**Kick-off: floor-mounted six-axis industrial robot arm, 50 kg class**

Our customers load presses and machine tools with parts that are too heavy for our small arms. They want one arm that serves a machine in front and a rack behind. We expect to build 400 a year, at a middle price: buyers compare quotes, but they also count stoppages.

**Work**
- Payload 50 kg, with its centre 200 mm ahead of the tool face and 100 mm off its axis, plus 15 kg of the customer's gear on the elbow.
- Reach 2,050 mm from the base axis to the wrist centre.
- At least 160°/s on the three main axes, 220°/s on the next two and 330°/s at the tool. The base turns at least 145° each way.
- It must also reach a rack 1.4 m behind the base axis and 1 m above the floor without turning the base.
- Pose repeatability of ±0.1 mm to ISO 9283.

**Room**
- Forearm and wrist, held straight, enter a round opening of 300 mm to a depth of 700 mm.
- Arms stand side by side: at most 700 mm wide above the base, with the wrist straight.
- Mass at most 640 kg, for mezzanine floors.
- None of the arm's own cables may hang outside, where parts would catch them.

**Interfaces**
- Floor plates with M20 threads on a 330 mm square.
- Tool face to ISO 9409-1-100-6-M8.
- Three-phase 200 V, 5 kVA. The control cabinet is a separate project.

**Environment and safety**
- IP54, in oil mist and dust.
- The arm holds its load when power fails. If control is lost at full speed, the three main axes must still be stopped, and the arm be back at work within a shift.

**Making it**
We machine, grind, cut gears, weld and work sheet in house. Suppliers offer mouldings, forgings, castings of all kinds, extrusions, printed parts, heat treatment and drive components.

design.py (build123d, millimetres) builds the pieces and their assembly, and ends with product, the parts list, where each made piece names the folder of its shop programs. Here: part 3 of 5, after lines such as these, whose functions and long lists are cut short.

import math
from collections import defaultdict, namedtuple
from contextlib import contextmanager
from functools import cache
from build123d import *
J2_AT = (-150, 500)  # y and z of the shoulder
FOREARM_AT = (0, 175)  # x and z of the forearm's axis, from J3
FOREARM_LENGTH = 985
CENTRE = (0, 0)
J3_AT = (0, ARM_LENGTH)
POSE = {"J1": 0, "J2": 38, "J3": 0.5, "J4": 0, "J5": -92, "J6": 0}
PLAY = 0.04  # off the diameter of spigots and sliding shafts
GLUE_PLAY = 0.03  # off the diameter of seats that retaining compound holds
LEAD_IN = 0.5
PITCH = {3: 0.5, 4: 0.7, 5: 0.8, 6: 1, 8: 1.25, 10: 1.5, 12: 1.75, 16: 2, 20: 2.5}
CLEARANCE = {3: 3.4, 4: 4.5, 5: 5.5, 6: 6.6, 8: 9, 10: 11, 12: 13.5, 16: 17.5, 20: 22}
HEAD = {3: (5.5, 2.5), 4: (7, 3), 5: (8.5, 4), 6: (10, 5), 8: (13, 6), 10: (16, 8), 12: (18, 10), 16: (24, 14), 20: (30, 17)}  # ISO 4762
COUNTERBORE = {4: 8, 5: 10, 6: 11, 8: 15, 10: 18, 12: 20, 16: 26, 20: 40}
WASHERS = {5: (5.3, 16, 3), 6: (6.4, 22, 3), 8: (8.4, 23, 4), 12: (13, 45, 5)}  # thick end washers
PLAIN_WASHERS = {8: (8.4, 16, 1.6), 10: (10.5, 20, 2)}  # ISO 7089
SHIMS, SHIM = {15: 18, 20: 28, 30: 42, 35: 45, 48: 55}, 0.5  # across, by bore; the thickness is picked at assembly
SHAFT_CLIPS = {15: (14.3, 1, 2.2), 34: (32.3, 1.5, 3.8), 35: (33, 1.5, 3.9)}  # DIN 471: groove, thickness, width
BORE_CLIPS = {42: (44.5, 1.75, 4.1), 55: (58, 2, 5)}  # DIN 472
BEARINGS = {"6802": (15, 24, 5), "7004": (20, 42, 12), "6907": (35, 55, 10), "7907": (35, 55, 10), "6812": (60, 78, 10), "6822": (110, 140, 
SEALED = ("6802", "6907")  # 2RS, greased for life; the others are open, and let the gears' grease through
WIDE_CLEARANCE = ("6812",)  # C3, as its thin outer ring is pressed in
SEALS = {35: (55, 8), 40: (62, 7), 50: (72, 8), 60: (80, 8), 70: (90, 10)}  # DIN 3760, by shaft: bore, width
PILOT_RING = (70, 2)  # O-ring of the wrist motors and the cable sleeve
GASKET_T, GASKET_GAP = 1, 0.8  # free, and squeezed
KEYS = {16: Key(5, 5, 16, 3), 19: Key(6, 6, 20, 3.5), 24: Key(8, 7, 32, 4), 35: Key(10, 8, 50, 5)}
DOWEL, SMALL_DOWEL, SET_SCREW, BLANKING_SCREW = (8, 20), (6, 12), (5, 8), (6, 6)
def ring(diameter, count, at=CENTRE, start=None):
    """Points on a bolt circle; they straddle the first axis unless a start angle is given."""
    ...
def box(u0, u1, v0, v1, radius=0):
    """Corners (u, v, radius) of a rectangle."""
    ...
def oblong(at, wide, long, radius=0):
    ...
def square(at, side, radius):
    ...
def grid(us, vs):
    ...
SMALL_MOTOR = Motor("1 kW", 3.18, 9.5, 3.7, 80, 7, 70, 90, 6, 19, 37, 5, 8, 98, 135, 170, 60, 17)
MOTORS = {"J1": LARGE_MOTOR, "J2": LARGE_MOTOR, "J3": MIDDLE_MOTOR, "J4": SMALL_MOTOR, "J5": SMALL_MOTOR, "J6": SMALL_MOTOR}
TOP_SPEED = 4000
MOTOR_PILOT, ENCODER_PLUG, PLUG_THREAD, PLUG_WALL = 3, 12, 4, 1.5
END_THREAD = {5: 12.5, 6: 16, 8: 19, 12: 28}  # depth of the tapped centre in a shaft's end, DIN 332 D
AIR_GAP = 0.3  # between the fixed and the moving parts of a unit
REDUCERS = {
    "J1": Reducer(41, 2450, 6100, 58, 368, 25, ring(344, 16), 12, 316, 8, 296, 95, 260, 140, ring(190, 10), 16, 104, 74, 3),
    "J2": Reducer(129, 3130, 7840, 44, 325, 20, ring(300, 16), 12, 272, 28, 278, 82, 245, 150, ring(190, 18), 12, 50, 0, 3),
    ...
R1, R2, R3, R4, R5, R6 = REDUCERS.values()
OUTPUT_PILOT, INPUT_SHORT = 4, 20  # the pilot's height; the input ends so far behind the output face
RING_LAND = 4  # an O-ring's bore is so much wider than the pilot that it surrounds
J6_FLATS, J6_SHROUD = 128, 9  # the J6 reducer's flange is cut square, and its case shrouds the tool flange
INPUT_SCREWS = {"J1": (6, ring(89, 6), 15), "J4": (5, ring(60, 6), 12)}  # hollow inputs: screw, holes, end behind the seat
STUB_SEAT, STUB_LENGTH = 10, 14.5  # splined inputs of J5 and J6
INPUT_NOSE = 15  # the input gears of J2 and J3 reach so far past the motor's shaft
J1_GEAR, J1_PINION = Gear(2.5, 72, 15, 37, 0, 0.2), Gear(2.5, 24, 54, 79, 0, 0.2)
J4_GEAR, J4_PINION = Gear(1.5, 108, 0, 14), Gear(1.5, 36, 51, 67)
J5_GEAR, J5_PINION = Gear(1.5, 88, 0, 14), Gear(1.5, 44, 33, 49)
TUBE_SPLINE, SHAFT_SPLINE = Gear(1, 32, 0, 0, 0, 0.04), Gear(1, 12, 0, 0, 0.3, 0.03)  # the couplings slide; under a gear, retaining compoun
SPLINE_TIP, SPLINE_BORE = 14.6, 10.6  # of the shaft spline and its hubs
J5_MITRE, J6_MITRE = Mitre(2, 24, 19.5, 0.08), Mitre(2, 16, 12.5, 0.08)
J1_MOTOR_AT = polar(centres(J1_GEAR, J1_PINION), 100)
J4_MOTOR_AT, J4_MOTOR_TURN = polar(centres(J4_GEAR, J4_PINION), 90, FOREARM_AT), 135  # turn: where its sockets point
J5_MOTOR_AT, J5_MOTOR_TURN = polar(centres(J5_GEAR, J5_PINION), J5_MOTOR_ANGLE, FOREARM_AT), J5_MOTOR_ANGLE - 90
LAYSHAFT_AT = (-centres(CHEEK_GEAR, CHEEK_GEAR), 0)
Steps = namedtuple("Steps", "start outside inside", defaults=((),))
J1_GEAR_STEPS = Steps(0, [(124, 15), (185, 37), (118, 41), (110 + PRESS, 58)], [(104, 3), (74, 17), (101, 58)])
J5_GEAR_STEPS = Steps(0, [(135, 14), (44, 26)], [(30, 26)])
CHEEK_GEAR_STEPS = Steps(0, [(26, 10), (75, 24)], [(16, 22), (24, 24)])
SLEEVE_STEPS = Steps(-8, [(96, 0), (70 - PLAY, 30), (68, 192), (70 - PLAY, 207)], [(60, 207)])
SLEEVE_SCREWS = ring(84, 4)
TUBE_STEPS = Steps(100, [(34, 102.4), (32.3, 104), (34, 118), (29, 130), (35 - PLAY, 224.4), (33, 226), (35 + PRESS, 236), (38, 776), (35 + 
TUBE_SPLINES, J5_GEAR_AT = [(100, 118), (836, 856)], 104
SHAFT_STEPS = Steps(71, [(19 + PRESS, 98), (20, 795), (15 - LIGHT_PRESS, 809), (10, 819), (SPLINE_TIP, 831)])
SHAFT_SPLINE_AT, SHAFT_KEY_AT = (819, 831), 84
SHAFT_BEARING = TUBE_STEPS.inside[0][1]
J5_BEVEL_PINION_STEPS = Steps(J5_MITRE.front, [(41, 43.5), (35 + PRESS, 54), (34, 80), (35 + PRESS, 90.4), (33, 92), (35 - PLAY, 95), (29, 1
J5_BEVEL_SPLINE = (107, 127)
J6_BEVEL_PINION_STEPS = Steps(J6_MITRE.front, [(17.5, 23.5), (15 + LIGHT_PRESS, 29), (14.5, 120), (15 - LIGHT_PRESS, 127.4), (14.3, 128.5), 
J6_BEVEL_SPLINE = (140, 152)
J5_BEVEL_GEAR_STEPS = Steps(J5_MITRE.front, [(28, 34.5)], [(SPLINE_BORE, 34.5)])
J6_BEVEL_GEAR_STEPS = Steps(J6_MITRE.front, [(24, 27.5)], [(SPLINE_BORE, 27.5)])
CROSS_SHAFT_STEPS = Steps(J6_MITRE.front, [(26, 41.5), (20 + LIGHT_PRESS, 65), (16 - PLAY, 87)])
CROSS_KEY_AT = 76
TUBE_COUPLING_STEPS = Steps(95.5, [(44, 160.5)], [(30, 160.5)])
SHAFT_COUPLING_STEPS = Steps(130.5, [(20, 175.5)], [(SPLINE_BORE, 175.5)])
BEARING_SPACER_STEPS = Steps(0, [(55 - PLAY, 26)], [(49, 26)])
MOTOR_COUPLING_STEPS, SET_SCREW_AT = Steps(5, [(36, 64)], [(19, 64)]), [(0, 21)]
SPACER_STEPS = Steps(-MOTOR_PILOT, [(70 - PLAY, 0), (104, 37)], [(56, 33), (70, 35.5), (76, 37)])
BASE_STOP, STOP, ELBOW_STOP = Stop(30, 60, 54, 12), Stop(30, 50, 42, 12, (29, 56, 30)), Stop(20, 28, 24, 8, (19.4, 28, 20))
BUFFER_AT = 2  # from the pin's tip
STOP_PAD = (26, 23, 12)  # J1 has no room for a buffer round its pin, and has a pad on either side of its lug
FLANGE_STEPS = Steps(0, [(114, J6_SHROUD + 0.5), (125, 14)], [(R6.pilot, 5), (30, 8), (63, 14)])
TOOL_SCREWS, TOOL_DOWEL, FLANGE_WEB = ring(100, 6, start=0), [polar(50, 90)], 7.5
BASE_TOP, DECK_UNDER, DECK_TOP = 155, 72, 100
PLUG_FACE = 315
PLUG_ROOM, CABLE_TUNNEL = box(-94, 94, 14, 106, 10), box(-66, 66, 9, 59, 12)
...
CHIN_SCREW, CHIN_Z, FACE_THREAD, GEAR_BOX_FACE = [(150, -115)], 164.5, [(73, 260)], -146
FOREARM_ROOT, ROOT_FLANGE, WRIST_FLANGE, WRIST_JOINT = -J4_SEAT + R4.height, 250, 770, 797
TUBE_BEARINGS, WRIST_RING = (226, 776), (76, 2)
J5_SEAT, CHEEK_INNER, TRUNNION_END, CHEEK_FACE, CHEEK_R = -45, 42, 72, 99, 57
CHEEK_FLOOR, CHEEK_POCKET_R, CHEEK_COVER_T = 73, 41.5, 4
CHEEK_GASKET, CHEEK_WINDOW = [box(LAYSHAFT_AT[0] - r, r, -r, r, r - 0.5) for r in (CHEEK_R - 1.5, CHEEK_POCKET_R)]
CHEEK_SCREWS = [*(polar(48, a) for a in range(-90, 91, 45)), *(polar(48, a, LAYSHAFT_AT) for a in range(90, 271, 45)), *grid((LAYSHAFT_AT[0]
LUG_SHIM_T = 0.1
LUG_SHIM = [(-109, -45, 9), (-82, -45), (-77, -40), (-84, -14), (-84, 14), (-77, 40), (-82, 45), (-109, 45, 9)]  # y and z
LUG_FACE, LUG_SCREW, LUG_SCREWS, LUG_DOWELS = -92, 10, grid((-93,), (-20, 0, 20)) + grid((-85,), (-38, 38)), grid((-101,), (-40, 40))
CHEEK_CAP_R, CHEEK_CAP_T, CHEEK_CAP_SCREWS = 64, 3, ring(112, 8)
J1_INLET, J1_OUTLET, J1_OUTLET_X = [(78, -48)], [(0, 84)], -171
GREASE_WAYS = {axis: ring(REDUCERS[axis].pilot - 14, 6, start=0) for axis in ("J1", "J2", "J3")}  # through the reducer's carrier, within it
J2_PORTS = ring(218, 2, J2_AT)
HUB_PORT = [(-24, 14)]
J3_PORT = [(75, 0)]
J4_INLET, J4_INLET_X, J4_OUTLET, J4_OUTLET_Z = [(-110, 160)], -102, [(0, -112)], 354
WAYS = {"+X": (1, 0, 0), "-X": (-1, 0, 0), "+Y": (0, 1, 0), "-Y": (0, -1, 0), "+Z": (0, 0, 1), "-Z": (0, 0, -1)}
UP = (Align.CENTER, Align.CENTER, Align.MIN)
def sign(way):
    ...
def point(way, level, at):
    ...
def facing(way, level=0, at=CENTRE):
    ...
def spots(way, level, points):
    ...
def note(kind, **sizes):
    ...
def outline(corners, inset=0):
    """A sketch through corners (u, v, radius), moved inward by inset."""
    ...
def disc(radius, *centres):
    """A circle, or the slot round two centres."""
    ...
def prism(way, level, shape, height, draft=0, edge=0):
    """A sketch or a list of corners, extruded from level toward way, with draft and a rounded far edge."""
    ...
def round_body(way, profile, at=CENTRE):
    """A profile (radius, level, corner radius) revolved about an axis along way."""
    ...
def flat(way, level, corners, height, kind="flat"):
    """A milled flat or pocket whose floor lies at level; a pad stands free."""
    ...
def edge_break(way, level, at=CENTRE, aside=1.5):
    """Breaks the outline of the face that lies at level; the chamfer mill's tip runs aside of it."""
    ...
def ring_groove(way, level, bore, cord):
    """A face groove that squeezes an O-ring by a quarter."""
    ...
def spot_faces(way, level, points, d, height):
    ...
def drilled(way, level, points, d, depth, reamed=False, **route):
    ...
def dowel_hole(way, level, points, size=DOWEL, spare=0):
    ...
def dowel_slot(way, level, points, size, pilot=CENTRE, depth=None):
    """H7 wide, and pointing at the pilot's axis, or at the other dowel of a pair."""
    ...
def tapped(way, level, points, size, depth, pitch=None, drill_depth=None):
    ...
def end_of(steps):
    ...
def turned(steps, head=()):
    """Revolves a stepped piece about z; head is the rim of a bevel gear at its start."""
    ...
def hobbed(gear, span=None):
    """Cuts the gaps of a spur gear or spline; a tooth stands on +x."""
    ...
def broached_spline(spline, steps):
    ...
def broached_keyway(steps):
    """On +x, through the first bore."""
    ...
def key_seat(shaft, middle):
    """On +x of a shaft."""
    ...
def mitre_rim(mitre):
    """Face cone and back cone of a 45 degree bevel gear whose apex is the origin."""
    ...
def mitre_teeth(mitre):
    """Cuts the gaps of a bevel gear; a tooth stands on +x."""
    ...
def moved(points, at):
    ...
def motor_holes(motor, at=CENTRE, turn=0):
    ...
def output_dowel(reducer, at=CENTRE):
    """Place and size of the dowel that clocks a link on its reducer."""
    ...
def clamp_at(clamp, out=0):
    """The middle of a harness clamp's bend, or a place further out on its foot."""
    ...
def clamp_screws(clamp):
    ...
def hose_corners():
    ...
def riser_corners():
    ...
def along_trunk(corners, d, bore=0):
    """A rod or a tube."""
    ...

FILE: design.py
def make_j5_gear():
    with BuildPart() as gear:
        turned(J5_GEAR_STEPS)
        broached_spline(TUBE_SPLINE, J5_GEAR_STEPS)
        hobbed(J5_GEAR)
    return gear.part


def make_j5_tube():
    with BuildPart() as tube:
        turned(TUBE_STEPS)
        for span in TUBE_SPLINES:
            hobbed(TUBE_SPLINE, span)
    return tube.part


def make_j6_shaft():
    with BuildPart() as shaft:
        turned(SHAFT_STEPS)
        key_seat(SMALL_MOTOR.shaft, SHAFT_KEY_AT)
        hobbed(SHAFT_SPLINE, SHAFT_SPLINE_AT)
    return shaft.part


def spline_coupling(steps, spline):
    with BuildPart() as coupling:
        turned(steps)
        broached_spline(spline, steps)
    return coupling.part


def make_tube_coupling():
    return spline_coupling(TUBE_COUPLING_STEPS, TUBE_SPLINE)


def make_shaft_coupling():
    return spline_coupling(SHAFT_COUPLING_STEPS, SHAFT_SPLINE)


def make_motor_coupling():
    with BuildPart() as coupling:
        turned(MOTOR_COUPLING_STEPS)
        tapped("+Y", MOTOR_COUPLING_STEPS.outside[0][0] / 2, SET_SCREW_AT, 5, 11)
        broached_keyway(MOTOR_COUPLING_STEPS)
    return coupling.part


def bevel_pinion(steps, mitre, spline, span):
    with BuildPart() as pinion:
        turned(steps, mitre_rim(mitre))
        mitre_teeth(mitre)
        hobbed(spline, span)
    return pinion.part


def make_j5_bevel_pinion():
    return bevel_pinion(J5_BEVEL_PINION_STEPS, J5_MITRE, TUBE_SPLINE, J5_BEVEL_SPLINE)


def make_j6_bevel_pinion():
    return bevel_pinion(J6_BEVEL_PINION_STEPS, J6_MITRE, SHAFT_SPLINE, J6_BEVEL_SPLINE)


def bevel_gear(steps, mitre):
    with BuildPart() as gear:
        turned(steps, mitre_rim(mitre))
        mitre_teeth(mitre)
        broached_spline(SHAFT_SPLINE, steps)
    return gear.part


def make_j5_bevel_gear():
    return bevel_gear(J5_BEVEL_GEAR_STEPS, J5_MITRE)


def make_j6_bevel_gear():
    return bevel_gear(J6_BEVEL_GEAR_STEPS, J6_MITRE)


@cache
def make_cross_shaft():
    with BuildPart() as shaft:
        turned(CROSS_SHAFT_STEPS, mitre_rim(J6_MITRE))
        tapped("+Z", end_of(CROSS_SHAFT_STEPS), [CENTRE], 6, END_THREAD[6])
        key_seat(CHEEK_GEAR_STEPS.inside[0][0], CROSS_KEY_AT)
        mitre_teeth(J6_MITRE)
    return shaft.part


# ================================================================ turned and milled pieces
def make_cable_sleeve():
    with BuildPart() as sleeve:
        turned(SLEEVE_STEPS)
        drilled("-Z", SLEEVE_STEPS.start, SLEEVE_SCREWS, CLEARANCE[5], 1 - SLEEVE_STEPS.start)
    return sleeve.part


def make_motor_spacer():
    with BuildPart() as spacer:
        turned(SPACER_STEPS)
        drilled("+Z", end_of(SPACER_STEPS), motor_holes(SMALL_MOTOR), CLEARANCE[SMALL_MOTOR.screw], end_of(SPACER_STEPS) + 0.5)
    return spacer.part


def stop_pin(size):
    """Its seat lies on z = 0."""
    with BuildPart() as pin:
        turned(Steps(-size.sunk, [(size.d - GLUE_PLAY, size.proud)]))
        tapped("+Z", size.proud, [CENTRE], size.thread, size.thread)
    return pin.part


def make_base_stop_pin():
    return stop_pin(BASE_STOP)


def make_stop_pin():
    return stop_pin(STOP)


def make_elbow_stop_pin():
    return stop_pin(ELBOW_STOP)


@cache
def make_bearing_spacer():
    with BuildPart() as spacer:
        turned(BEARING_SPACER_STEPS)
    return spacer.part


def make_tool_flange():
    face = end_of(FLANGE_STEPS)
    with BuildPart() as flange:
        turned(FLANGE_STEPS)
        spot_faces("+Z", FLANGE_WEB, R6.threads, COUNTERBORE[R6.out_screw], face - FLANGE_WEB)
        drilled("+Z", FLANGE_WEB, R6.threads, CLEARANCE[R6.out_screw], FLANGE_WEB + 0.5)
        tapped("+Z", face, TOOL_SCREWS, 8, face + 2.5)
        drilled("+Z", face, TOOL_DOWEL, 8, 10, reamed=True)
        dowel_slot("+Z", face, *output_dowel(R6), depth=face + 0.5)
    return flange.part


def make_rear_stop():
    with BuildPart() as stop:
        add(prism("+Z", 0, REAR_STOP, REAR_STOP_T))
        drilled("+Z", REAR_STOP_T, REAR_STOP_SCREWS, CLEARANCE[16], REAR_STOP_T + 0.5)
        flat("-Z", RELIEF_DEPTH, REAR_STOP_RELIEF, RELIEF_DEPTH)
        edge_break("+Z", REAR_STOP_T)
        edge_break("-Z", 0)
    return stop.part


def make_cover_bracket():
    height = J2_PLATE_X - DISC_FLAT
    with BuildPart() as bracket:
        add(prism("+Z", 0, BRACKET_FOOT, height))
        flat("+Z", BRACKET_FOOT_T, box(-54, 208, 136, BRACKET_RAIL, 11), height - BRACKET_FOOT_T)
        drilled("+Z", BRACKET_FOOT_T, BRACKET_SCREWS, CLEARANCE[10], BRACKET_FOOT_T + 0.5)
        drilled("+Z", BRACKET_FOOT_T, BRACKET_HOLES, CLEARANCE[6], BRACKET_FOOT_T + 0.5)
        tapped("+Z", height, BRACKET_PLATE_SCREWS, 8, 18)
    return bracket.part


# ================================================================ sheet
def blank(shape, thickness, *holes):
    """A flat sheet; holes are (points, diameter)."""
    add(prism("+Z", 0, shape, thickness))
    for points, d in holes:
        with Locations(*points):
            Hole(d / 2)


def make_shoulder_plate():
    with BuildPart() as plate:
        blank(J2_COVER, PLATE_T, *J2_PLATE_HOLES, (J2_COVER_SCREWS, CLEARANCE[6]), (BRACKET_PLATE_SCREWS, CLEARANCE[8]))
        tapped("+Z", PLATE_T, J2_COVER_POST, 6, PLATE_T + 2)
        tapped("+Z", PLATE_T, clamp_screws(J2_CLAMP), 5, PLATE_T + 2)
        edge_break("+Z", PLATE_T)
        edge_break("-Z", 0)
    return plate.part


def make_elbow_plate():
    with BuildPart() as plate:
        blank(J3_COVER, PLATE_T, *J3_PLATE_HOLES, (J3_COVER_SCREWS, CLEARANCE[6]), (J3_PLATE_SCREWS, CLEARANCE[8]))
        tapped("+Z", PLATE_T, J3_COVER_POSTS, 6, PLATE_T + 2)
        tapped("+Z", PLATE_T, clamp_screws(J3_CLAMP), 5, PLATE_T + 2)
        edge_break("+Z", PLATE_T)
        edge_break("-Z", 0)
    return plate.part


def make_cheek_cover():
    with BuildPart() as cover:
        blank(disc(CHEEK_R - 1.5, CENTRE, LAYSHAFT_AT), CHEEK_COVER_T, (CHEEK_SCREWS, CLEARANCE[5]))
    return cover.part


def make_cheek_cap():
    with BuildPart() as cap:
        blank(disc(CHEEK_CAP_R, CENTRE), CHEEK_CAP_T, (CHEEK_CAP_SCREWS, CLEARANCE[4]))
    return cap.part


def make_connector_plate():
    """Its outer face lies on z = 0."""
    with BuildPart() as plate:
        blank(PLUG_PLATE, PLUG_PLATE_T, (PLUG_PLATE_SCREWS, CLEARANCE[5]))
        for at in SOCKETS:
            add(prism("+Z", 0, oblong(at, *SOCKET_CUTOUT, 3), PLUG_PLATE_T), mode=Mode.SUBTRACT)
            tapped("+Z", PLUG_PLATE_T, moved(SOCKET_SCREWS, at), 4, PLUG_PLATE_T + 2)
    return plate.part


def make_lead_guard():
    with BuildPart() as guard:
        add(prism("-X", LEAD_GUARD_X, LEAD_GUARD, GUARD_T))
        add(prism("-Y", LEAD_GUARD_Y, LEAD_GUARD_REAR, GUARD_T))
        add(prism("-Z", LEAD_GUARD_TOP, LEAD_GUARD_ROOF, GUARD_T))
        for foot in LEAD_GUARD_FEET:
            add(prism("+Z", DISC_TOP, foot, GUARD_T))
        drilled("+Z", DISC_TOP + GUARD_T, LEAD_GUARD_HOLES, CLEARANCE[8], GUARD_T)
    return guard.part


def make_trunk_guard():
    with BuildPart() as guard:
        add(prism("+X", 112, TRUNK_GUARD, 135))  # it passes the heads of the shoulder cover's screws
        add(prism("+X", 130, TRUNK_GUARD_FOOT, 74))
        drilled("+Z", DISC_TOP + GUARD_T, TRUNK_GUARD_HOLES, CLEARANCE[8], GUARD_T)
    return guard.part


def make_friction_shim():
    with BuildPart() as sheet:
        blank(LUG_SHIM, LUG_SHIM_T, (LUG_SCREWS, CLEARANCE[LUG_SCREW]), (LUG_DOWELS, CLEARANCE[6]))
    return sheet.part


def make_stop_hatch():
    with BuildPart() as hatch:
        blank(STOP_HATCH, STOP_HATCH_T, (STOP_HATCH_SCREWS, CLEARANCE[6]))
    return hatch.part


def make_battery_lid():
    with BuildPart() as lid:
        blank(BATTERY_LID, BATTERY_LID_T, (BATTERY_LID_SCREWS, CLEARANCE[4]))
        drilled("+Z", BATTERY_LID_T, BOARD_HOLES, STANDOFF_D, BATTERY_LID_T + 1)
    return lid.part


def rubber_sheet(corners, thickness, holes, window=None):
    """holes are (points, diameter)."""
    note("die cut", corners=corners, thickness=thickness, holes=holes, window=window)
    with BuildPart() as sheet:
        blank(corners, thickness, *holes)
        if window:
            add(prism("+Z", 0, window, thickness), mode=Mode.SUBTRACT)
    return sheet.part


def round_sheet(d, thickness, holes):
    note("die cut", d=d, thickness=thickness, holes=holes, window=None)
    with BuildPart() as sheet:
        blank(disc(d / 2, CENTRE), thickness, *holes)
    return sheet.part


def make_shoulder_felt():
    return round_sheet(J2_FELT[1], FELT_T, [([CENTRE], J2_FELT[0])])


def make_elbow_felt():
    return round_sheet(J3_FELT[1], FELT_T, [([CENTRE], J3_FELT[0])])


@cache
def make_sleeve_cap():
    return round_sheet(CAP_D + BLOCK_OVERSIZE, BLOCK_T, [([RISER_FOOT], HOSE[1] - 1)])


def riser_holes(at):
    """A hole that grips each lead of the riser."""
    return [(moved([spread(lead.place)], at), BLOCK_GRIP * lead.d) for lead in LEADS.values()]


@cache
def make_sleeve_plug():
    return round_sheet(SLEEVE_STEPS.inside[0][0] + BLOCK_OVERSIZE, BLOCK_T, riser_holes(CENTRE))


@cache
def make_window_block():
    (left, low, radius), _, (right, high, _), _ = J2_CABLE_WINDOW
    over, holes = BLOCK_OVERSIZE, [([at], BLOCK_GRIP * LEADS["J1", kind].d) for kind, at in WINDOW_LEADS.items()]
    return rubber_sheet(box(left - over, right + over, low - over, high + over, radius + over), BLOCK_T, [([WINDOW_TRUNK], TRUNK_HOLE), *holes])


def make_cheek_gasket():
    return rubber_sheet(CHEEK_GASKET, GASKET_T, [(CHEEK_SCREWS, CLEARANCE[5])], CHEEK_WINDOW)


def make_panel_gasket():
    return rubber_sheet(PLUG_PLATE, GASKET_T, [(PLUG_PLATE_SCREWS, CLEARANCE[5])], PLUG_ROOM)


def make_battery_gasket():
    return rubber_sheet(BATTERY_LID, GASKET_T, [(BATTERY_LID_SCREWS, CLEARANCE[4])], oblong(CENTRE, *BATTERY_HATCH, 11))


@cache
def make_cable_block():
    (left, low, radius), _, (right, high, _), _ = CABLE_TUNNEL
    over = BLOCK_OVERSIZE
    return rubber_sheet(box(left - over, right + over, low - over, high + over, radius + over), BLOCK_T, riser_holes(TUNNEL_AT))

@cache
def make_harness_clamp():
    """An angle whose foot points to +x; the trunk runs along the back of its upright."""
    top, (wide, high) = CLAMP_RISE + CLAMP_BAR / 2, CLAMP_SLOT
    section = [(-CLAMP_T, 0, 2 * CLAMP_T), (CLAMP_FOOT, 0), (CLAMP_FOOT, CLAMP_T), (0, CLAMP_T, CLAMP_T), (0, top), (-CLAMP_T, top)]
    with BuildPart() as clamp:
        add(prism("-Y", CLAMP_WIDTH / 2, section, CLAMP_WIDTH))
        fillet(clamp.edges().filter_by(Axis.X).group_by(Axis.Z)[-1] + clamp.edges().filter_by(Axis.Z).group_by(Axis.X)[-1], CLAMP_CORNER)
        for y in TIES:
            add(prism("-X", 0, oblong((y, top - CLAMP_BAR - high / 2), wide, high), CLAMP_T), mode=Mode.SUBTRACT)
        drilled("+Z", CLAMP_T, CLAMP_SCREWS, CLEARANCE[5], CLAMP_T)
    return clamp.part


def make_battery_board():
    with BuildPart() as board:
        blank(oblong(CENTRE, *BOARD_SIZE), BOARD_T, (BOARD_HOLES, BOARD_HOLE), *[(moved(CELL_PEGS, at), CELL_PEG_D) for at in CELLS])
    return board.part


# ================================================================ bought parts
def rounds(start, steps, mode=Mode.ADD, gap=0):
    """A stack of cylinders (diameter, to z); with a gap, the room that it turns in."""
    for d, end in steps:
        with Locations((0, 0, start - gap)):
            add(Solid.make_cylinder(d / 2 + gap, end - start + 2 * gap), mode=mode)
        start = end


def hex_socket(level, across, depth):
    add(prism("-Z", level, ring(across / math.cos(math.radians(30)), 6), depth), mode=Mode.SUBTRACT)


def rotor_steps(motor):
    """Tail through brake and encoder, magnets, collar and shaft."""
    return -motor.brake - 12, [(motor.shaft, 15 - motor.stator), (motor.frame / 2, -25), (motor.shaft + 6, motor.collar), (motor.shaft, motor.reach)]


def motor_key_at(motor):
    return motor.reach - 4 - KEYS[motor.shaft].length / 2


def power_socket(motor):
    """x and z of the socket's face, and its thread."""
    return motor.frame / 2 + PLUG_THREAD, -0.7 * motor.stator, motor.plug


def encoder_socket(motor):
    return motor.cap / 2 + 14, -(motor.brake + motor.encoder) / 2, ENCODER_PLUG


@cache
def make_stator(motor):
    x, z, thread = power_socket(motor)
    with BuildPart() as stator:
        add(prism("-Z", 0, square(CENTRE, motor.frame, 0), motor.flange))
        rounds(-motor.flange, [(round(1.27 * motor.frame), 0)], Mode.INTERSECT)
        add(prism("-Z", 0, [(*at, 6) for at in ring((motor.frame - 2) / math.cos(math.radians(22.5)), 8)], motor.stator))
        rounds(0, [(motor.pilot - PLAY, MOTOR_PILOT)])
        add(prism("+X", 0, disc(thread / 2, (0, z)), x))
        drilled("+Z", 0, motor_holes(motor), CLEARANCE[motor.screw], motor.flange)
        rounds(*rotor_steps(motor), Mode.SUBTRACT, AIR_GAP)
    return stator.part


@cache
def make_rotor(motor):
    with BuildPart() as rotor:
        rounds(*rotor_steps(motor))
        chamfer(rotor.edges().sort_by(Axis.Z)[-1], LEAD_IN)
        key_seat(motor.shaft, motor_key_at(motor))
        tapped("+Z", motor.reach, [CENTRE], motor.end_screw, END_THREAD[motor.end_screw])
    return rotor.part


@cache
def make_brake(motor):
    with BuildPart() as brake:
        add(prism("-Z", -motor.stator, disc(0.44 * motor.frame, CENTRE), motor.brake - motor.stator, edge=3))
        rounds(*rotor_steps(motor), Mode.SUBTRACT, AIR_GAP)
    return brake.part


@cache
def make_encoder(motor):
    x, z, thread = encoder_socket(motor)
    with BuildPart() as encoder:
        add(prism("-Z", -motor.brake, disc(motor.cap / 2, CENTRE), motor.encoder - motor.brake, edge=4))
        add(prism("+X", 0, disc(thread / 2, (0, z)), x))
        rounds(*rotor_steps(motor), Mode.SUBTRACT, AIR_GAP)
    return encoder.part


def plug_mouth(thread):
    """Where the cable leaves an angled plug, along +x."""
    d = thread + 2 * PLUG_WALL
    return 1.1 * d, 0, d / 2


@cache
def make_angled_plug(thread):
    length, _, radius = plug_mouth(thread)
    with BuildPart() as plug:
        add(prism("+Z", -PLUG_THREAD, disc(radius, CENTRE), PLUG_THREAD + 2 * radius, edge=0.8))
        add(prism("+X", 0, disc(radius - 1, (0, radius)), length))
        rounds(-PLUG_THREAD, [(thread, 0)], Mode.SUBTRACT)
    return plug.part


def output_steps(reducer):
    """Carrier, output flange and pilot."""
    carrier = min(reducer.output, reducer.spigot) - 20
    return -reducer.sunk, [(carrier, reducer.height - 2 * reducer.out_screw - 9), (reducer.output, reducer.height), (reducer.pilot - PLAY, reducer.height + OUTPUT_PILOT)]


def input_steps(reducer):
    """The input shaft and the collar by which it is borne."""
    end = reducer.height - INPUT_SHORT
    return [(reducer.shaft - PLAY, end - 8), (reducer.shaft + 8, end)]


def make_reducer_case(axis):
    reducer = REDUCERS[axis]
    with BuildPart() as case:
        rounds(-reducer.sunk, [(reducer.spigot - PLAY, 0), (reducer.across, reducer.flange), (reducer.body, reducer.height - 5)])
        chamfer(case.edges().sort_by(Axis.Z)[0], LEAD_IN)
        if axis == "J6":
            Box(J6_FLATS, J6_FLATS, 4 * reducer.height, mode=Mode.INTERSECT)
            rounds(reducer.flange, [(reducer.body, reducer.height + J6_SHROUD)])
            rounds(reducer.height, [(d, reducer.height + end) for d, end in FLANGE_STEPS.outside], Mode.SUBTRACT, AIR_GAP)
        rounds(*output_steps(reducer), Mode.SUBTRACT, AIR_GAP)
        drilled("+Z", reducer.flange, reducer.holes, CLEARANCE[reducer.screw], reducer.flange)
        ring_groove("-Z", 0, reducer.spigot + RING_LAND, reducer.cord)
    return case.part


def make_reducer_output(axis):
    reducer = REDUCERS[axis]
    with BuildPart() as output:
        rounds(*output_steps(reducer))
        rounds(-reducer.sunk, input_steps(reducer), Mode.SUBTRACT, AIR_GAP)
        if reducer.bore:
            Hole(reducer.bore / 2)
        if axis in GREASE_WAYS:
            with Locations(*GREASE_WAYS[axis]):
                Hole(4)
        tapped("+Z", reducer.height, reducer.threads, reducer.out_screw, 2 * reducer.out_screw + 2)
        dowel_hole("+Z", reducer.height, *output_dowel(reducer))
        ring_groove("+Z", reducer.height, reducer.pilot + RING_LAND, reducer.cord)
    return output.part


def make_reducer_input(axis):
    """A hollow shaft (J1, J4), a gear for the motor's shaft, drawn from the motor's flange (J2, J3), or a splined stub (J5, J6)."""
    reducer, motor = REDUCERS[axis], MOTORS[axis]
    with BuildPart() as shaft:
        if reducer.bore:
            screw, holes, behind = INPUT_SCREWS[axis]
            turned(Steps(-behind, input_steps(reducer), [(reducer.bore, reducer.height - INPUT_SHORT)]))
            tapped("-Z", -behind, holes, screw, 2 * screw + 2)
        elif axis in ("J2", "J3"):
            end = motor.reach + INPUT_NOSE
            steps = Steps(motor.collar, [(reducer.shaft, end)], [(motor.shaft, motor.reach + 1), (CLEARANCE[motor.end_screw], end)])
            turned(steps)
            broached_keyway(steps)
        else:
            turned(Steps(-STUB_SEAT - STUB_LENGTH, [(SPLINE_TIP, -STUB_SEAT), *input_steps(reducer)]))
            hobbed(SHAFT_SPLINE, (-STUB_SEAT - STUB_LENGTH, -STUB_SEAT))
            tapped("-Z", -STUB_SEAT - STUB_LENGTH, [CENTRE], 5, END_THREAD[5])
    return shaft.part


@cache
def make_bearing_ring(number, outer):
    # Balls and seals are one with the outer ring, and run in the inner ring's groove
    bore, across, width = BEARINGS[number]
    race, ball = bore + 0.32 * (across - bore), 0.28 * (across - bore)
    rim = race / 2 + AIR_GAP if number in SEALED else (across + bore) / 4 + ball / 3
    with BuildPart() as bearing:
        with BuildSketch(Plane.XZ):
            add(outline(box(rim, across / 2, 0, width) if outer else box(bore / 2, race / 2, 0, width)))
            add(disc(ball / 2 + (0 if outer else AIR_GAP / 2), ((bore + across) / 4, width / 2)), mode=Mode.ADD if outer else Mode.SUBTRACT)
        revolve(axis=Axis.Z)
    return bearing.part


@cache
def make_lip_seal(shaft):
    """The air side, with the dust lip, lies on z = 0."""
    bore, width = SEALS[shaft]
    r, h = shaft / 2, (bore - shaft) / 2
    shell = [(r + a * h, b * width) for a, b in ((0.93, 0), (1, 0.1), (1, 0.9), (0.93, 1), (0.72, 1), (0.72, 0.28))]
    lip = [(r + a * width, b * width) for a, b in ((0.3, 0.28), (0.36, 0.88), (0.23, 0.95), (0, 0.72), (0.2, 0.28), (0.02, 0.08), (0.06, 0))]
    return round_body("+Z", shell + lip)


@cache
def make_o_ring(bore, cord):
    with BuildPart() as o_ring:
        Torus((bore + cord) / 2, cord / 2)
    return o_ring.part


@cache
def make_circlip(size):
    """Drawn sprung into its groove; it thins toward its gap at -y."""
    groove, thickness, width = {**SHAFT_CLIPS, **BORE_CLIPS}[size]
    side = 1 if size in SHAFT_CLIPS else -1
    rims = [disc(groove / 2 + side * 0.8 * width, (0, side * 0.2 * width)), disc(groove / 2, CENTRE)][::side]
    with BuildPart() as clip:
        with BuildSketch():
            add(rims[0])
            add(rims[1], mode=Mode.SUBTRACT)
            Rectangle(size / 7, size, align=(Align.CENTER, Align.MAX), mode=Mode.SUBTRACT)
        extrude(amount=thickness)
    return clip.part


@cache
def make_key(shaft):
    key = KEYS[shaft]
    with BuildPart() as feather:
        with BuildSketch():
            SlotOverall(key.length, key.width)
        extrude(amount=key.height)
        chamfer(feather.edges().filter_by(Plane.XY), 0.3)
    return feather.part


@cache
def make_screw(size, length):
    head, key = HEAD[size]
    with BuildPart() as screw:
        rounds(-length, [(size, 0), (head, size)])
        chamfer(screw.edges().sort_by(Axis.Z)[-1], size / 10)
        chamfer(screw.edges().sort_by(Axis.Z)[0], min(0.6, 0.12 * size))
        hex_socket(size, key, 0.55 * size)
    return screw.part


@cache
def make_set_screw(size, length):
    with BuildPart() as screw:
        rounds(-length, [(size, 0)])
        chamfer(screw.edges().sort_by(Axis.Z)[0], 0.6)
        hex_socket(0, size / 2, 3)
    return screw.part


@cache
def make_cover_post():
    with BuildPart() as post:
        with BuildSketch():
            RegularPolygon(POST_FLATS / 2, 6, major_radius=False)
        extrude(amount=POST_LENGTH)
        rounds(-POST_STUD, [(6, 0)])
        tapped("+Z", POST_LENGTH, [CENTRE], 6, POST_THREAD)
    return post.part


@cache
def make_grease_plug():
    with BuildPart() as plug:
        rounds(-8, [(10, -1.5), (8.4, 0), (14, 3)])
        chamfer([plug.edges().sort_by(Axis.Z)[k] for k in (0, -1)], LEAD_IN)
        hex_socket(3, 5, 5)
    return plug.part


@cache
def make_dowel(d, length):
    with BuildPart() as dowel:
        Cylinder(d / 2, length, align=UP)
        chamfer(dowel.edges().filter_by(GeomType.CIRCLE), d / 10)
    return dowel.part


@cache
def make_plain_ring(bore, across, height):
    """A washer, a shim, a race, a standoff or a stop's buffer."""
    with BuildPart() as plain:
        Cylinder(across / 2, height, align=UP)
        Hole(bore / 2)
    return plain.part


def make_stop_pad():
    wide, high, thick = STOP_PAD
    return prism("+Z", 0, oblong(CENTRE, thick, wide), high)


def make_liner_hose():
    return along_trunk(hose_corners(), *HOSE[::-1])


def make_riser_hose():
    return along_trunk(riser_corners(), *HOSE[::-1])


def make_cable_tie_tie():
    r = CABLE_TIE_BUNDLE / 2
    with BuildPart() as tie:
        with Locations((-r - CABLE_TIE_T / 2, 0, -r - CABLE_TIE_HEAD_H / 2)):
            Box(CABLE_TIE_HEAD_L, CABLE_TIE_HEAD_W, CABLE_TIE_HEAD_H)
            fillet(tie.edges().filter_by(Axis.Z), CABLE_TIE_HEAD_L / 5)
            fillet(tie.faces().sort_by(Axis.Z)[0].edges(), CABLE_TIE_T / 3)
            Box(CABLE_TIE_T * 2, CABLE_TIE_W + 0.6, CABLE_TIE_HEAD_H, mode=Mode.SUBTRACT)  # the slot for the tail
            Box(CABLE_TIE_T, CABLE_TIE_W, CABLE_TIE_HEAD_H)  # the tail, cut flush
        with BuildSketch(Plane.XZ):  # the strap leaves the head sideways and comes back down into it
            Circle(r + CABLE_TIE_T)
            with Locations((-(r + CABLE_TIE_T) / 2, -(r + CABLE_TIE_T) / 2)):
                Rectangle(r + CABLE_TIE_T, r + CABLE_TIE_T)
            Circle(r, mode=Mode.SUBTRACT)
            with Locations((-r / 2, -r / 2)):
                Rectangle(r, r, mode=Mode.SUBTRACT)
        extrude(amount=CABLE_TIE_W / 2, both=True)
        if CABLE_TIE_HOLE:  # the screw eye below the head, its back flush with the head's side, so that the tail runs along the wall
            with BuildSketch(Plane((-r - CABLE_TIE_T / 2 - CABLE_TIE_HEAD_L / 2, 0, -r - CABLE_TIE_HEAD_H - CABLE_TIE_HOLE), (0, 1, 0), (1, 0, 0))):
                Circle(CABLE_TIE_HOLE)
                with Locations((0, CABLE_TIE_HOLE / 2 + 0.5)):
                    Rectangle(1.4 * CABLE_TIE_HOLE, CABLE_TIE_HOLE + 1)
                Circle(CABLE_TIE_HOLE / 2, mode=Mode.SUBTRACT)
            extrude(amount=CABLE_TIE_EYE_T)
    return tie.part


def make_grommet(kind):
    hole, bore, across = GROMMETS[kind]
    with BuildPart() as grommet:
        rounds(-PLATE_T - GROMMET_LIP, [(across, -PLATE_T), (hole, 0), (across, GROMMET_LIP)])
        Hole(bore / 2)
        fillet(grommet.edges().group_by(Axis.Z)[0] + grommet.edges().group_by(Axis.Z)[-1], 1.5)
    return grommet.part


@cache
def make_base_connector():
    """Bulkhead housing with its insert and the pegs of its locking lever."""
    wide, long = SOCKET_CUTOUT
    with BuildPart() as socket:
        blank(oblong(CENTRE, wide + 8, long + 28, 5), SOCKET_FLANGE, (SOCKET_SCREWS, CLEARANCE[4]))
        add(prism("+Z", 0, oblong(CENTRE, wide + 8, long + 8, 5), 29, edge=1))
        add(prism("+X", -wide / 2 - 9, disc(3.5, (0, 16)), wide + 18))
        add(prism("+Z", 20, oblong(CENTRE, wide, long, 3), 9), mode=Mode.SUBTRACT)
        add(prism("-Z", 0, oblong(CENTRE, wide - 1, long - 1, 3), SOCKET_DEPTH))
        drilled("+Z", 20, grid((-10.5, -3.5, 3.5, 10.5), range(-28, 29, 7)), 3, 8)
    return socket.part


# ================================================================ assembly
def on(frame, way, level=0, at=CENTRE):
    return frame * facing(way, level, at).location


def each(frame, way, level, points):
    return [frame * at for at in spots(way, level, points)]


def where(frame, *xyz):
    return (frame * Pos(*xyz or (0, 0, 0))).position


def heading(frame, way="+Z"):
    return where(frame, *WAYS[way]) - where(frame)


def listed(vector):
    return [round(value, 5) for value in vector]


def clocked(frame, toward, teeth):
    """Turns a pinion so that a gap looks at its gear."""
    seen = (frame.inverse() * toward).position
    return frame * Rot(0, 0, math.degrees(math.atan2(seen.Y, seen.X)) + 180 / teeth)


FLOOR = Location()
ARM = Pos(0, *J2_AT) * Rot(-POSE["J2"], 0, 0)
ELBOW = ARM * Pos(0, *J3_AT) * Rot(-POSE["J3"], 0, 0)
FOREARM = on(ELBOW, "-Y", 0, FOREARM_AT)
WRIST = ELBOW * Pos(0, -FOREARM_LENGTH, FOREARM_AT[1])
FORK = WRIST * Rot(-POSE["J5"], 0, 0)
PANEL = on(FLOOR, "-Y", PLUG_FACE + GASKET_GAP + PLUG_PLATE_T)
MOTOR_FRAMES = {
    "J1": on(FLOOR, "-Z", J1_MOTOR_SEAT, J1_MOTOR_AT) * Rot(0, 0, 180),
    "J2": on(FLOOR, "+X", J2_MOTOR_SEAT, J2_AT),
    "J3": on(ELBOW, "+X", J3_MOTOR_SEAT) * Rot(0, 0, -90),
    "J4": on(ELBOW, "-Y", WRIST_MOTOR_SEAT, J4_MOTOR_AT) * Rot(0, 0, J4_MOTOR_TURN),
    "J5": on(ELBOW, "-Y", WRIST_MOTOR_SEAT, J5_MOTOR_AT) * Rot(0, 0, J5_MOTOR_TURN),
    "J6": on(ELBOW, "-Y", WRIST_MOTOR_SEAT + end_of(SPACER_STEPS), FOREARM_AT) * Rot(0, 0, 180),
}
MOTOR_BODIES = {"J1": "turret", "J2": "turret", "J3": "elbow", "J4": "elbow", "J5": "elbow", "J6": "elbow"}

PAINT = "#d6e6d0 paint"  # Munsell 10GY 9/1
MADE = [
    ("ductile iron", PAINT, ["Base", "Turret", "Lower arm"]),
    ("aluminium A356", PAINT, ["Elbow housing", "Forearm", "Wrist housing", "Wrist fork", "Drive cheek"]),  # heat treated to T6 before machining
    ("aluminium A356", PAINT, ["Shoulder cover", "Elbow cover", "Shoulder lid", "Elbow lid", "Rear cover"]),
    ("case-hardening steel 16MnCr5", "steel", ["J1 pinion", "J1 centre gear", "J4 pinion", "J4 gear", "J5 pinion", "J5 gear", "Cheek gear", "J5 bevel pinion", "J5 bevel gear", "J6 bevel pinion", "J6 bevel gear", "Cross shaft"]),
    ("alloy steel 42CrMo4", "steel", ["J5 tube", "J6 shaft", "Tube coupling", "Shaft coupling"]),
    ("alloy steel 42CrMo4", "blackened steel", ["Base stop pin", "Stop pin", "Elbow stop pin"]),
    ("steel C45", "blackened steel", ["Motor coupling", "Cable sleeve", "Tool flange"]),
    ("aluminium 6061-T6", "aluminium", ["Motor spacer", "Bearing spacer"]),
    ("aluminium 6061-T6", PAINT, ["Cover bracket"]),
    ("alloy steel 42CrMo4", PAINT, ["Rear stop"]),
    ("mild steel S235", PAINT, ["Shoulder plate", "Elbow plate", "Connector plate", "Battery lid", "Stop hatch"]),
    ("aluminium 5052-H32", PAINT, ["Cheek cover", "Cheek cap", "Lead guard", "Trunk guard"]),
    ("steel DC01", "zinc steel", ["Harness clamp"]),
    ("rubber NBR", "black rubber", ["Cheek gasket", "Panel gasket", "Battery gasket", "Cable block", "Sleeve cap", "Sleeve plug", "Window block"]),
    ("felt", "grey felt", ["Shoulder felt", "Elbow felt"]),
    ("FR4", "green", ["Battery board"]),
]
PIECES = {name: {"folder": name.lower().replace(" ", "_"), "material": material, "finish": finish} for material, finish, names in MADE for name in names}
PLACES, BODIES, JOINS, ORDER = defaultdict(list), defaultdict(list), [], [[]]


def put(piece, body, *places):
    """Lists copies of a piece on a body, and returns their names."""
    first = len(PLACES[piece]) + 1
    PLACES[piece] += places
    names = [f"{piece}-{first + k}" for k in range(len(places))]
    BODIES[body] += names
    return names


def step(names, frame=None, travel=0):
    """The copies come along the frame's z, from travel away; without a frame they lie on the bench."""
    way = {"from": listed(heading(frame, "+Z" if travel > 0 else "-Z")), "travel": abs(travel)} if travel else {}
    ORDER[-1].append({"put": names, **way})


def fit(piece, body, frame, travel=0, join=()):
    names = put(piece, body, frame)
    step(names, frame, travel)
    if join:
        JOINS.append([names[0], *join])
    return names[0]


@contextmanager
def bench(name, frame, travel):
    """What is fitted within is built aside first."""
    ORDER.append([])
    yield
    steps = ORDER.pop()
    ORDER[-1].append({"group": name, "steps": steps})
    step(["@" + name], frame, travel)


def bought(piece, name, **data):
    PIECES[piece] = {"bought": name, **data}
    return piece


def threads(way, level, points, size, depth, male=False, pitch=None):
    return [{"male": male, "d": size, "pitch": pitch or PITCH[size], "from": listed(point(way, level, at)), "to": listed(point(way, level - sign(way) * depth, at))} for at in points]


def screws(body, frame, way, level, points, size, length, travel=None):
    piece = bought(f"Screw M{size}x{length}", f"ISO4762 M{size}x{length}", finish="blackened steel")
    step(put(piece, body, *each(frame, way, level, points)), on(frame, way), travel or length + 2)


def plain_washer(size):
    return bought(f"Plain washer M{size}", f"ISO7089 M{size}", finish="blackened steel" if size == R4.out_screw else PAINT)


def from_the_side(piece, body, frame, way, level, points, back):
    """Screws under an overhang come in toward the axis, then along it."""
    for at, place in zip(points, each(frame, way, level, points)):
        outward = where(frame, *point(way, 0, at)) - where(frame)
        ORDER[-1].append({"put": put(piece, body, place), "path": [listed(heading(place) * back), listed(outward.normalized() * 150)]})


def end_screw(body, frame, way, level, size, length):
    hole, across, thickness = WASHERS[size]
    piece = bought(f"Washer M{size}", f"thick hardened washer {hole} x {across} x {thickness}", material="steel C45", finish="blackened steel")
    fit(piece, body, on(frame, way, level), 35)
    screws(body, frame, way, level + sign(way) * thickness, [CENTRE], size, length, 45)


def key(body, frame, shaft, middle, into):
    size = KEYS[shaft]
    piece = bought(f"Key {size.width}x{size.length}", f"parallel key DIN6885 A {size.width} x {size.height} x {size.length}, steel C45", material="steel C45", finish="bright steel")
    fit(piece, body, on(frame, "+X", shaft / 2 - size.sunk, (0, middle)) * Rot(0, 0, 90), 10, (into, "press"))


def dowel(body, into, frame, way, level, points, size=DOWEL):
    piece = bought("Dowel" if size == DOWEL else "Small dowel", "ISO2338 {}x{}".format(*size))
    fit(piece, body, on(frame, way, level - sign(way) * size[1] / 2, points[0]), 15, (into, "press"))


def shim(body, frame, z, bore, travel):
    piece = bought(f"Shim {bore}", f"precision shim ring {bore} x {SHIMS[bore]} x {SHIM}, from a set in steps of 0.02", material="spring steel", finish="bright steel")
    fit(piece, body, frame * Pos(0, 0, z), travel)


def circlip(body, frame, size, travel, into):
    groove, thickness, _ = {**SHAFT_CLIPS, **BORE_CLIPS}[size]
    kind = "shaft circlip DIN 471" if size in SHAFT_CLIPS else "bore circlip DIN 472"
    piece = bought(f"Circlip {size}", f"{kind} {size} x {thickness}, groove {groove} x {thickness + 0.1:g}", material="spring steel", finish="blackened spring steel", flexible=True)
    fit(piece, body, frame, travel, (into, "snap"))


def bearing(number, frame, travel, shaft, housing, slides):
    """shaft and housing are (body, copy). It is pressed home by its tight ring; the other ring slides, so the balls take no press force."""
    kind = "angular contact" if number[0] == "7" else "deep groove"
    name = "{} ball bearing {}{}, {} x {} x {}".format(kind, number, "-2RS" * (number in SEALED) + " C3" * (number in WIDE_CLEARANCE), *BEARINGS[number])
    rings = []
    for side, (body, copy) in (("inner", shaft), ("outer", housing)):
        rings += put(bought(f"Bearing {number} {side} ring", name, material="bearing steel", finish="ground steel"), body, frame)
        if side != slides:
            JOINS.append([rings[-1], copy, "press"])
    step(rings, frame, travel)


def lip_seal(body, frame, shaft, travel, into):
    piece = bought(f"Lip seal {shaft}", "rotary shaft seal {} x {} x {}, type AS, fkm".format(shaft, *SEALS[shaft]), material="rubber FKM", finish="black rubber")
    fit(piece, body, frame, travel, (into, "press"))


def o_ring(body, frame, bore, cord):
    """In its groove under the frame's xy plane."""
    fit(bought(f"O-ring {bore}x{cord}", f"ORING {bore}x{cord}", material="rubber NBR"), body, frame * Pos(0, 0, -cord / 4), 40)


def gasket(piece, body, frame, travel=10):
    """In the gap above the frame's xy plane."""
    fit(piece, body, frame * Pos(0, 0, (GASKET_GAP - GASKET_T) / 2), travel)


def grease_plugs(body, frame, way, level, points):
    piece = bought("Grease plug", "screw plug DIN908 M10x1, steel, hexagon socket 5, with captive sealing ring", material="mild steel S235", finish="zinc steel", grams=7.3, threads=threads("+Z", -1.5, [CENTRE], 10, 6.5, True, 1))
    step(put(piece, body, *each(frame, way, level, points)), on(frame, way), 20)


def arm_stop(size, face, at):
    name, frame = "Stop" if size == STOP else "Elbow stop", on(ARM, "-X", face, at)
    pin = fit(f"{name} pin", "lower arm", frame, size.sunk + 5, ("Lower arm-1", "glue"))  # retaining compound of medium strength
    piece = bought(f"{name} buffer", "polyurethane tube 95 Shore A, {} x {}, cut to {}".format(*size.buffer), material="TPU", finish="black rubber")
    fit(piece, "lower arm", frame * Pos(0, 0, size.proud - BUFFER_AT - size.buffer[2]), size.proud, (pin, "press"))


def grommet(kind, body, frame, into):
    hole, bore, _ = GROMMETS[kind]
    name = f"slit rubber grommet for a {hole} mm hole, {hole} x {bore}" if bore == TRUNK_HOLE else f"rubber grommet strip, U section, cut for a {hole} mm hole"
    fit(bought(kind, f"{name}, {PLATE_T} mm panel", material="rubber", finish="black rubber"), body, frame, 15, (into, "snap"))


def harness_clamp(clamp, body, frame, spaced=False):
    """Returns its body, its copy and its frame."""
    foot = on(frame, clamp.way, clamp.seat, clamp_at(clamp)) * Rot(0, 0, sign(clamp.way) * clamp.foot)
    if spaced:
        spacer = bought("Clamp spacer", "aluminium round spacer M5 x {2}, plain, outside {1}".format(*CLAMP_SPACER), material="aluminium 6061-T6", finish="aluminium")
        step(put(spacer, body, *each(foot, "-Z", 0, CLAMP_SCREWS)), foot, 20)
    angle = fit("Harness clamp", body, foot, 20)
    screws(body, foot, "+Z", CLAMP_T, CLAMP_SCREWS, 5, 20 if spaced else 8)
    return body, angle, foot


def hose(piece, body, frame):
    names = put(bought(piece, "polyurethane hose {} x {}, smooth bore".format(*HOSE), material="TPU", finish="black rubber"), body, frame)
    ORDER[-1].append({"put": names, "in_place": "threaded"})
    return names[0]


def tie_up(body, angle, foot, hoses=(None, None), piece="Harness sleeve", size=HARNESS_SLEEVE, head=180):
    """Each of a clamp's two ties goes round a sleeve, or round an end of a hose; head turns the ties about the leads."""
    sleeve = bought(piece, "slit rubber tube {} x {}, cut to {:g}".format(*size), material="rubber", finish="black rubber")
    tie = bought("Cable tie", "cable tie 7.6 x 300, nylon, 540 N", material="pa66", finish="natural white nylon", grams=4.27)
    for y, end in zip(TIES, hoses):
        held = end or put(sleeve, body, on(foot, "+Y", y - size[2] / 2, (-TRUNK_SIDE, CLAMP_RISE)))[0]
        if not end:
            step([held], foot, 30)
        strap = put(tie, body, foot * Pos(-TIE_SIDE, y, CLAMP_RISE) * Rot(0, head, 0))
        ORDER[-1].append({"put": strap, "in_place": "tied"})
        JOINS.extend([*strap, other, "tie"] for other in (angle, held))


def rubber_block(piece, body, frame, count, travel, into):
    """Plies, glued together and pressed into an opening."""
    with bench(piece.lower(), frame, travel):
        plies = [fit(piece, body, frame * Pos(0, 0, k * BLOCK_T), 10 * bool(k), (into, "press")) for k in range(count)]
        JOINS.extend([*pair, "glue"] for pair in zip(plies, plies[1:]))


def servo(axis, turned_to):
    """Lays a servo on the bench with its key; turned_to is the frame of its rotor."""
    motor, frame, body = MOTORS[axis], MOTOR_FRAMES[axis], MOTOR_BODIES[axis]
    name = f"AC servo motor 200 V {motor.name}, {motor.rated} N m, {TOP_SPEED} rpm at most, {motor.frame} mm flange, with oil seal, thermal protector, 24 V spring brake and absolute encoder"
    sockets = [threads("+X", x, [(0, z)], thread, PLUG_THREAD, True, 1) for x, z, thread in (power_socket(motor), encoder_socket(motor))]
    parts = [
        ("stator", 0.56, "black paint", sockets[0]), ("brake", 0.16, "dark grey paint", []), ("encoder", 0.03, "black paint", sockets[1]),
        ("rotor", 0.25, "steel", threads("+Z", motor.reach, [CENTRE], motor.end_screw, END_THREAD[motor.end_screw])),
    ]
    names = []
    for part, share, finish, holes in parts:
        piece = bought(f"Servo {motor.frame} {part}", name, material="steel", finish=finish, grams=round(1000 * motor.kg * share), threads=holes)
        names += put(piece, f"{axis} rotor", turned_to) if part == "rotor" else put(piece, body, frame)
    step(names)
    key(f"{axis} rotor", turned_to, motor.shaft, motor_key_at(motor), names[-1])
    SERVOS[axis] = [names[0], names[-1]]


def servo_screws(axis, length):
    motor = MOTORS[axis]
    screws(MOTOR_BODIES[axis], MOTOR_FRAMES[axis], "-Z", -motor.flange, motor_holes(motor), motor.screw, length, motor.brake)


def servo_with_pinion(axis, pinion, gear_frame, end_length, length):
    motor, rotor = MOTORS[axis], clocked(MOTOR_FRAMES[axis], gear_frame, pinion.teeth)
    with bench(f"{axis} motor", rotor, -120):
        servo(axis, rotor)
        fit(f"{axis} pinion", f"{axis} rotor", rotor, 90)
        end_screw(f"{axis} rotor", rotor, "+Z", motor.reach + 1, motor.end_screw, end_length)
    servo_screws(axis, length)


def servo_with_input_gear(axis, end_length, length):
    motor, frame = MOTORS[axis], MOTOR_FRAMES[axis]
    with bench(f"{axis} motor", frame, -300):
        servo(axis, frame)
        fit(f"{axis} reducer input", f"{axis} rotor", frame, 90)
        screws(f"{axis} rotor", frame, "+Z", motor.reach + INPUT_NOSE, [CENTRE], motor.end_screw, end_length)
    servo_screws(axis, length)


def reducer_unit(axis, frame, case_body, output_body, input_body=None, input_turn=0, output_turn=0):
    """Lays a reducer on the bench and gives it its dowel and its two O-rings."""
    unit = REDUCERS[axis]
    name = f"cycloidal reducer {unit.ratio}:1, {unit.rated} N m, with main bearings and seal"
    input_threads = []
    if axis in INPUT_SCREWS:
        screw, holes, behind = INPUT_SCREWS[axis]
        input_threads = threads("-Z", -behind, holes, screw, 2 * screw + 2)
    elif input_body:
        input_threads = threads("-Z", -STUB_SEAT - STUB_LENGTH, [CENTRE], 5, END_THREAD[5])
    case = bought(f"{axis} reducer case", name, material="bearing steel", finish=PAINT, grams=round(380 * unit.kg))
    output = bought(f"{axis} reducer output", name, material="bearing steel", finish=PAINT if axis == "J4" else "steel", grams=round(590 * unit.kg), threads=threads("+Z", unit.height, unit.threads, unit.out_screw, 2 * unit.out_screw + 2))
    shaft = bought(f"{axis} reducer input", name, material="bearing steel", finish="steel", threads=input_threads)
    step(put(case, case_body, frame) + put(output, output_body, frame * Rot(0, 0, output_turn)) + (put(shaft, input_body, frame * Rot(0, 0, input_turn)) if input_body else []))
    dowel(output_body, f"{output}-1", frame * Rot(0, 0, output_turn), "+Z", unit.height, *output_dowel(unit))
    o_ring(case_body, on(frame, "-Z"), unit.spigot + RING_LAND, unit.cord)
    o_ring(output_body, on(frame, "+Z", unit.height), unit.pilot + RING_LAND, unit.cord)


def case_screws(unit, body, frame, length):
    screws(body, frame, "+Z", unit.flange, unit.holes, unit.screw, length)


SERVOS = {}

def build_j1():
    seat_frame, gear = on(FLOOR, "-Z", J1_SEAT), Pos(0, 0, J1_SEAT + INPUT_SCREWS["J1"][2] - J1_GEAR_STEPS.inside[0][1])
    fit("Base", "base", FLOOR)
    fit("Base stop pin", "base", Pos(*J1_STOP_AT, J1_STOP_SEAT), BASE_STOP.sunk + 5, ("Base-1", "rests"))  # greased; the turret's disc keeps it in
    with bench("turret unit", FLOOR, 120):
        fit("Turret", "turret", FLOOR)
        pad = bought("Stop pad", "polyurethane pad 95 Shore A, {} x {} x {}".format(*STOP_PAD), material="TPU", finish="black rubber")
        for way in ("+X", "-X"):
            fit(pad, "turret", on(FLOOR, "-Z", DISC_UNDER + STOP_PAD[1], (sign(way) * (J1_LUG_HALF + STOP_PAD[2] / 2), -202)), 40, ("Turret-1", "glue"))
        lip_seal("turret", on(FLOOR, "-Z", SLEEVE_SEAL_Z), 70, 120, "Turret-1")
        with bench("J1 reducer", seat_frame, 110):
            reducer_unit("J1", seat_frame, "turret", "base", "J1 gear")
            with bench("centre gear", gear, 20):
                journal = fit("J1 centre gear", "J1 gear", gear)
                bearing("6822", Pos(0, 0, J1_BEARING_Z), 30, ("J1 gear", journal), ("turret", "Turret-1"), "outer")
            screws("J1 gear", gear, "+Z", J1_GEAR_STEPS.inside[1][1], INPUT_SCREWS["J1"][1], 6, 25, 70)
        case_screws(R1, "turret", seat_frame, 40)
    screws("base", FLOOR, "-Z", DECK_UNDER, R1.threads, R1.out_screw, 50)
    o_ring("base", on(FLOOR, "-Z", DECK_UNDER), *PILOT_RING)
    fit("Cable sleeve", "base", Pos(0, 0, DECK_UNDER), -300)
    screws("base", FLOOR, "-Z", DECK_UNDER + SLEEVE_STEPS.start, SLEEVE_SCREWS, 5, 16)
    rubber_block("Sleeve plug", "base", Pos(0, 0, RISER_PLUG_Z), 3, -20, "Cable sleeve-1")
    lip_seal("turret", on(FLOOR, "-Z", J1_SEAL_Z + SEALS[70][1], J1_MOTOR_AT), 70, -40, "Turret-1")
    grease_plugs("turret", FLOOR, "+Z", GEAR_CASE_TOP, J1_INLET)
    grease_plugs("base", FLOOR, "-X", J1_OUTLET_X, J1_OUTLET)
    rubber_block("Sleeve cap", "turret", Pos(0, 0, CAP_Z), 2, 40, "Turret-1")
    rubber_block("Window block", "turret", Pos(0, 0, WINDOW_Z + 2), 3, -20, "Turret-1")
    servo_with_pinion("J1", J1_PINION, gear, 30, 35)
    block = on(FLOOR, "-Y", REAR_STOP_Y + REAR_STOP_T)
    step(put("Rear stop", "turret", block), FLOOR, 150)
    screws("turret", block, "-Z", 0, REAR_STOP_SCREWS, 16, 60)  # tightened while the foot stands on its pad
    screws("turret", FLOOR, "-Y", PAD_FACE, PAD_SCREW, 5, 8)
    hatch = on(FLOOR, "+Z", DISC_TOP, STOP_WINDOW_AT)
    fit("Stop hatch", "turret", hatch, 10)
    screws("turret", hatch, "+Z", STOP_HATCH_T, STOP_HATCH_SCREWS, 6, 16)


def build_j2():
    seat_frame = on(FLOOR, "+X", J2_SEAT, J2_AT)
    lip_seal("turret", seat_frame * Pos(0, 0, -R2.sunk - 1 - SEALS[R2.shaft][1]), R2.shaft, 50, "Turret-1")
    with bench("J2 reducer", seat_frame, 80):
        reducer_unit("J2", seat_frame, "turret", "lower arm", output_turn=-POSE["J2"])
    case_screws(R2, "turret", seat_frame, 40)
    grease_plugs("turret", FLOOR, "-X", J2_MOTOR_SEAT, J2_PORTS)
    servo_with_input_gear("J2", 35, 35)
    with bench("arm unit", seat_frame, 150):
        fit("Lower arm", "lower arm", ARM)
        for size, face, recess, at in ARM_STOPS:
            arm_stop(size, face + recess, at)
        screws("lower arm", ARM, "-Y", J2_PORT_Y, [J2_PORT], 12, 20)
        for at, floor in ((CENTRE, J2_HUB_FLOOR), (J3_AT, J3_HUB_FLOOR)):
            grease_plugs("lower arm", ARM, "+X", floor, moved(HUB_PORT, at))
    screws("lower arm", ARM, "+X", J2_HUB_FLOOR, R2.threads, R2.out_screw, 40)


def build_j3():
    seat_frame = on(ELBOW, "+X", J3_SEAT)
    with bench("elbow unit", seat_frame, -50):
        fit("Elbow housing", "elbow", ELBOW)
        lip_seal("elbow", seat_frame * Pos(0, 0, -R3.sunk - 1 - SEALS[R3.shaft][1]), R3.shaft, 40, "Elbow housing-1")
        with bench("J3 reducer", seat_frame, 60):
            reducer_unit("J3", seat_frame, "elbow", "lower arm", output_turn=POSE["J3"])
        case_screws(R3, "elbow", seat_frame, 35)
        grease_plugs("elbow", ELBOW, "-X", J3_MOTOR_SEAT, J3_PORT)
        servo_with_input_gear("J3", 30, 25)
        grease_plugs("elbow", ELBOW, "-X", J4_INLET_X, J4_INLET)
        grease_plugs("elbow", ELBOW, "+Z", J4_OUTLET_Z, J4_OUTLET)
        screws("elbow", ELBOW, "-Z", CHIN_Z, CHIN_SCREW, 8, 20)
    screws("lower arm", ARM, "+X", J3_HUB_FLOOR, moved(R3.threads, J3_AT), R3.out_screw, 35)


def build_forearm():
    def along(z):
        return FOREARM * Pos(0, 0, z)

    seat_frame, (screw, holes, behind) = along(-J4_SEAT), INPUT_SCREWS["J4"]
    gear, width = along(-J4_SEAT - behind - J4_GEAR.end), BEARINGS["6907"][2]
    with bench("forearm unit", FOREARM, 80):
        fit("Forearm", "forearm", FOREARM)
        with bench("tube unit", FOREARM, 720):
            tube = ("J5 tube", fit("J5 tube", "J5 tube", FOREARM))
            bearing("6802", along(SHAFT_BEARING), 70, ("J6 rotor", "J6 shaft-1"), tube, "inner")
            bearing("6907", along(TUBE_BEARINGS[1]), 90, tube, ("forearm", "Forearm-1"), "outer")
            circlip("J5 tube", along(TUBE_BEARINGS[1] + width), 35, 80, tube[1])
        circlip("forearm", along(TUBE_BEARINGS[1] + width), 55, 80, "Forearm-1")
        bearing("6907", along(TUBE_BEARINGS[0]), -140, tube, ("forearm", "Forearm-1"), "outer")  # the tube's far end stands on the press's table
        circlip("J5 tube", along(TUBE_BEARINGS[0] - SHAFT_CLIPS[35][1]), 35, -130, tube[1])
        lip_seal("forearm", on(FOREARM, "-Z", FOREARM_ROOT + OUTPUT_PILOT + 2 + SEALS[35][1]), 35, 125, "Forearm-1")
        lip_seal("forearm", along(WRIST_JOINT + 5 - SEALS[35][1]), 35, 70, "Forearm-1")
        with bench("J4 reducer", seat_frame, -120):
            reducer_unit("J4", seat_frame, "elbow", "forearm", "J4 gear")
            fit("J4 gear", "J4 gear", gear, -20)
            screws("J4 gear", gear, "-Z", screw + 0.5, holes, screw, 16, 25)
        step(put(plain_washer(R4.out_screw), "forearm", *each(FOREARM, "+Z", ROOT_FLANGE, R4.threads)), FOREARM, 62)
        screws("forearm", FOREARM, "+Z", ROOT_FLANGE + PLAIN_WASHERS[R4.out_screw][2], R4.threads, R4.out_screw, 60)
        fit("J5 gear", "J5 tube", along(J5_GEAR_AT), -40)
        circlip("J5 tube", along(J5_GEAR_AT - SHAFT_CLIPS[34][1]), 34, -10, "J5 tube-1")
    over_pinion = R4.holes[3:5]  # these two holes open into the gear room, and take thread sealant
    screws("elbow", seat_frame, "+Z", R4.flange, over_pinion, R4.screw, 20)
    screws("elbow", seat_frame, "+Z", R4.flange, [at for at in R4.holes if at not in over_pinion], R4.screw, 25)
    for at in (J4_MOTOR_AT, J5_MOTOR_AT, FOREARM_AT):
        o_ring("elbow", on(ELBOW, "+Y", WRIST_MOTOR_SEAT, at), *PILOT_RING)
    servo_with_pinion("J4", J4_PINION, gear, 20, 20)
    servo_with_pinion("J5", J5_PINION, gear, 20, 20)
    rotor, shaft = [frame * Rot(0, 0, -POSE["J5"]) for frame in (MOTOR_FRAMES["J6"] * Rot(0, 0, 180), FOREARM)]  # bending the wrist turns the J6 shaft
    fit("Motor spacer", "elbow", on(ELBOW, "+Y", WRIST_MOTOR_SEAT, FOREARM_AT), 200)
    o_ring("elbow", on(MOTOR_FRAMES["J6"], "-Z"), *PILOT_RING)
    with bench("J6 motor", rotor, -950):
        servo("J6", rotor)
        with bench("inner shaft", shaft, 40):
            inner = fit("J6 shaft", "J6 rotor", shaft)
            key("J6 rotor", shaft, SMALL_MOTOR.shaft, SHAFT_KEY_AT, inner)
            fit("Motor coupling", "J6 rotor", rotor, -40, (inner, "press"))
        fit(bought("Set screw", "ISO4026 M{}x{}".format(*SET_SCREW)), "J6 rotor", on(rotor, "+Y", SMALL_MOTOR.shaft / 2 + SET_SCREW[1], SET_SCREW_AT[0]), 12)
    servo_screws("J6", 55)
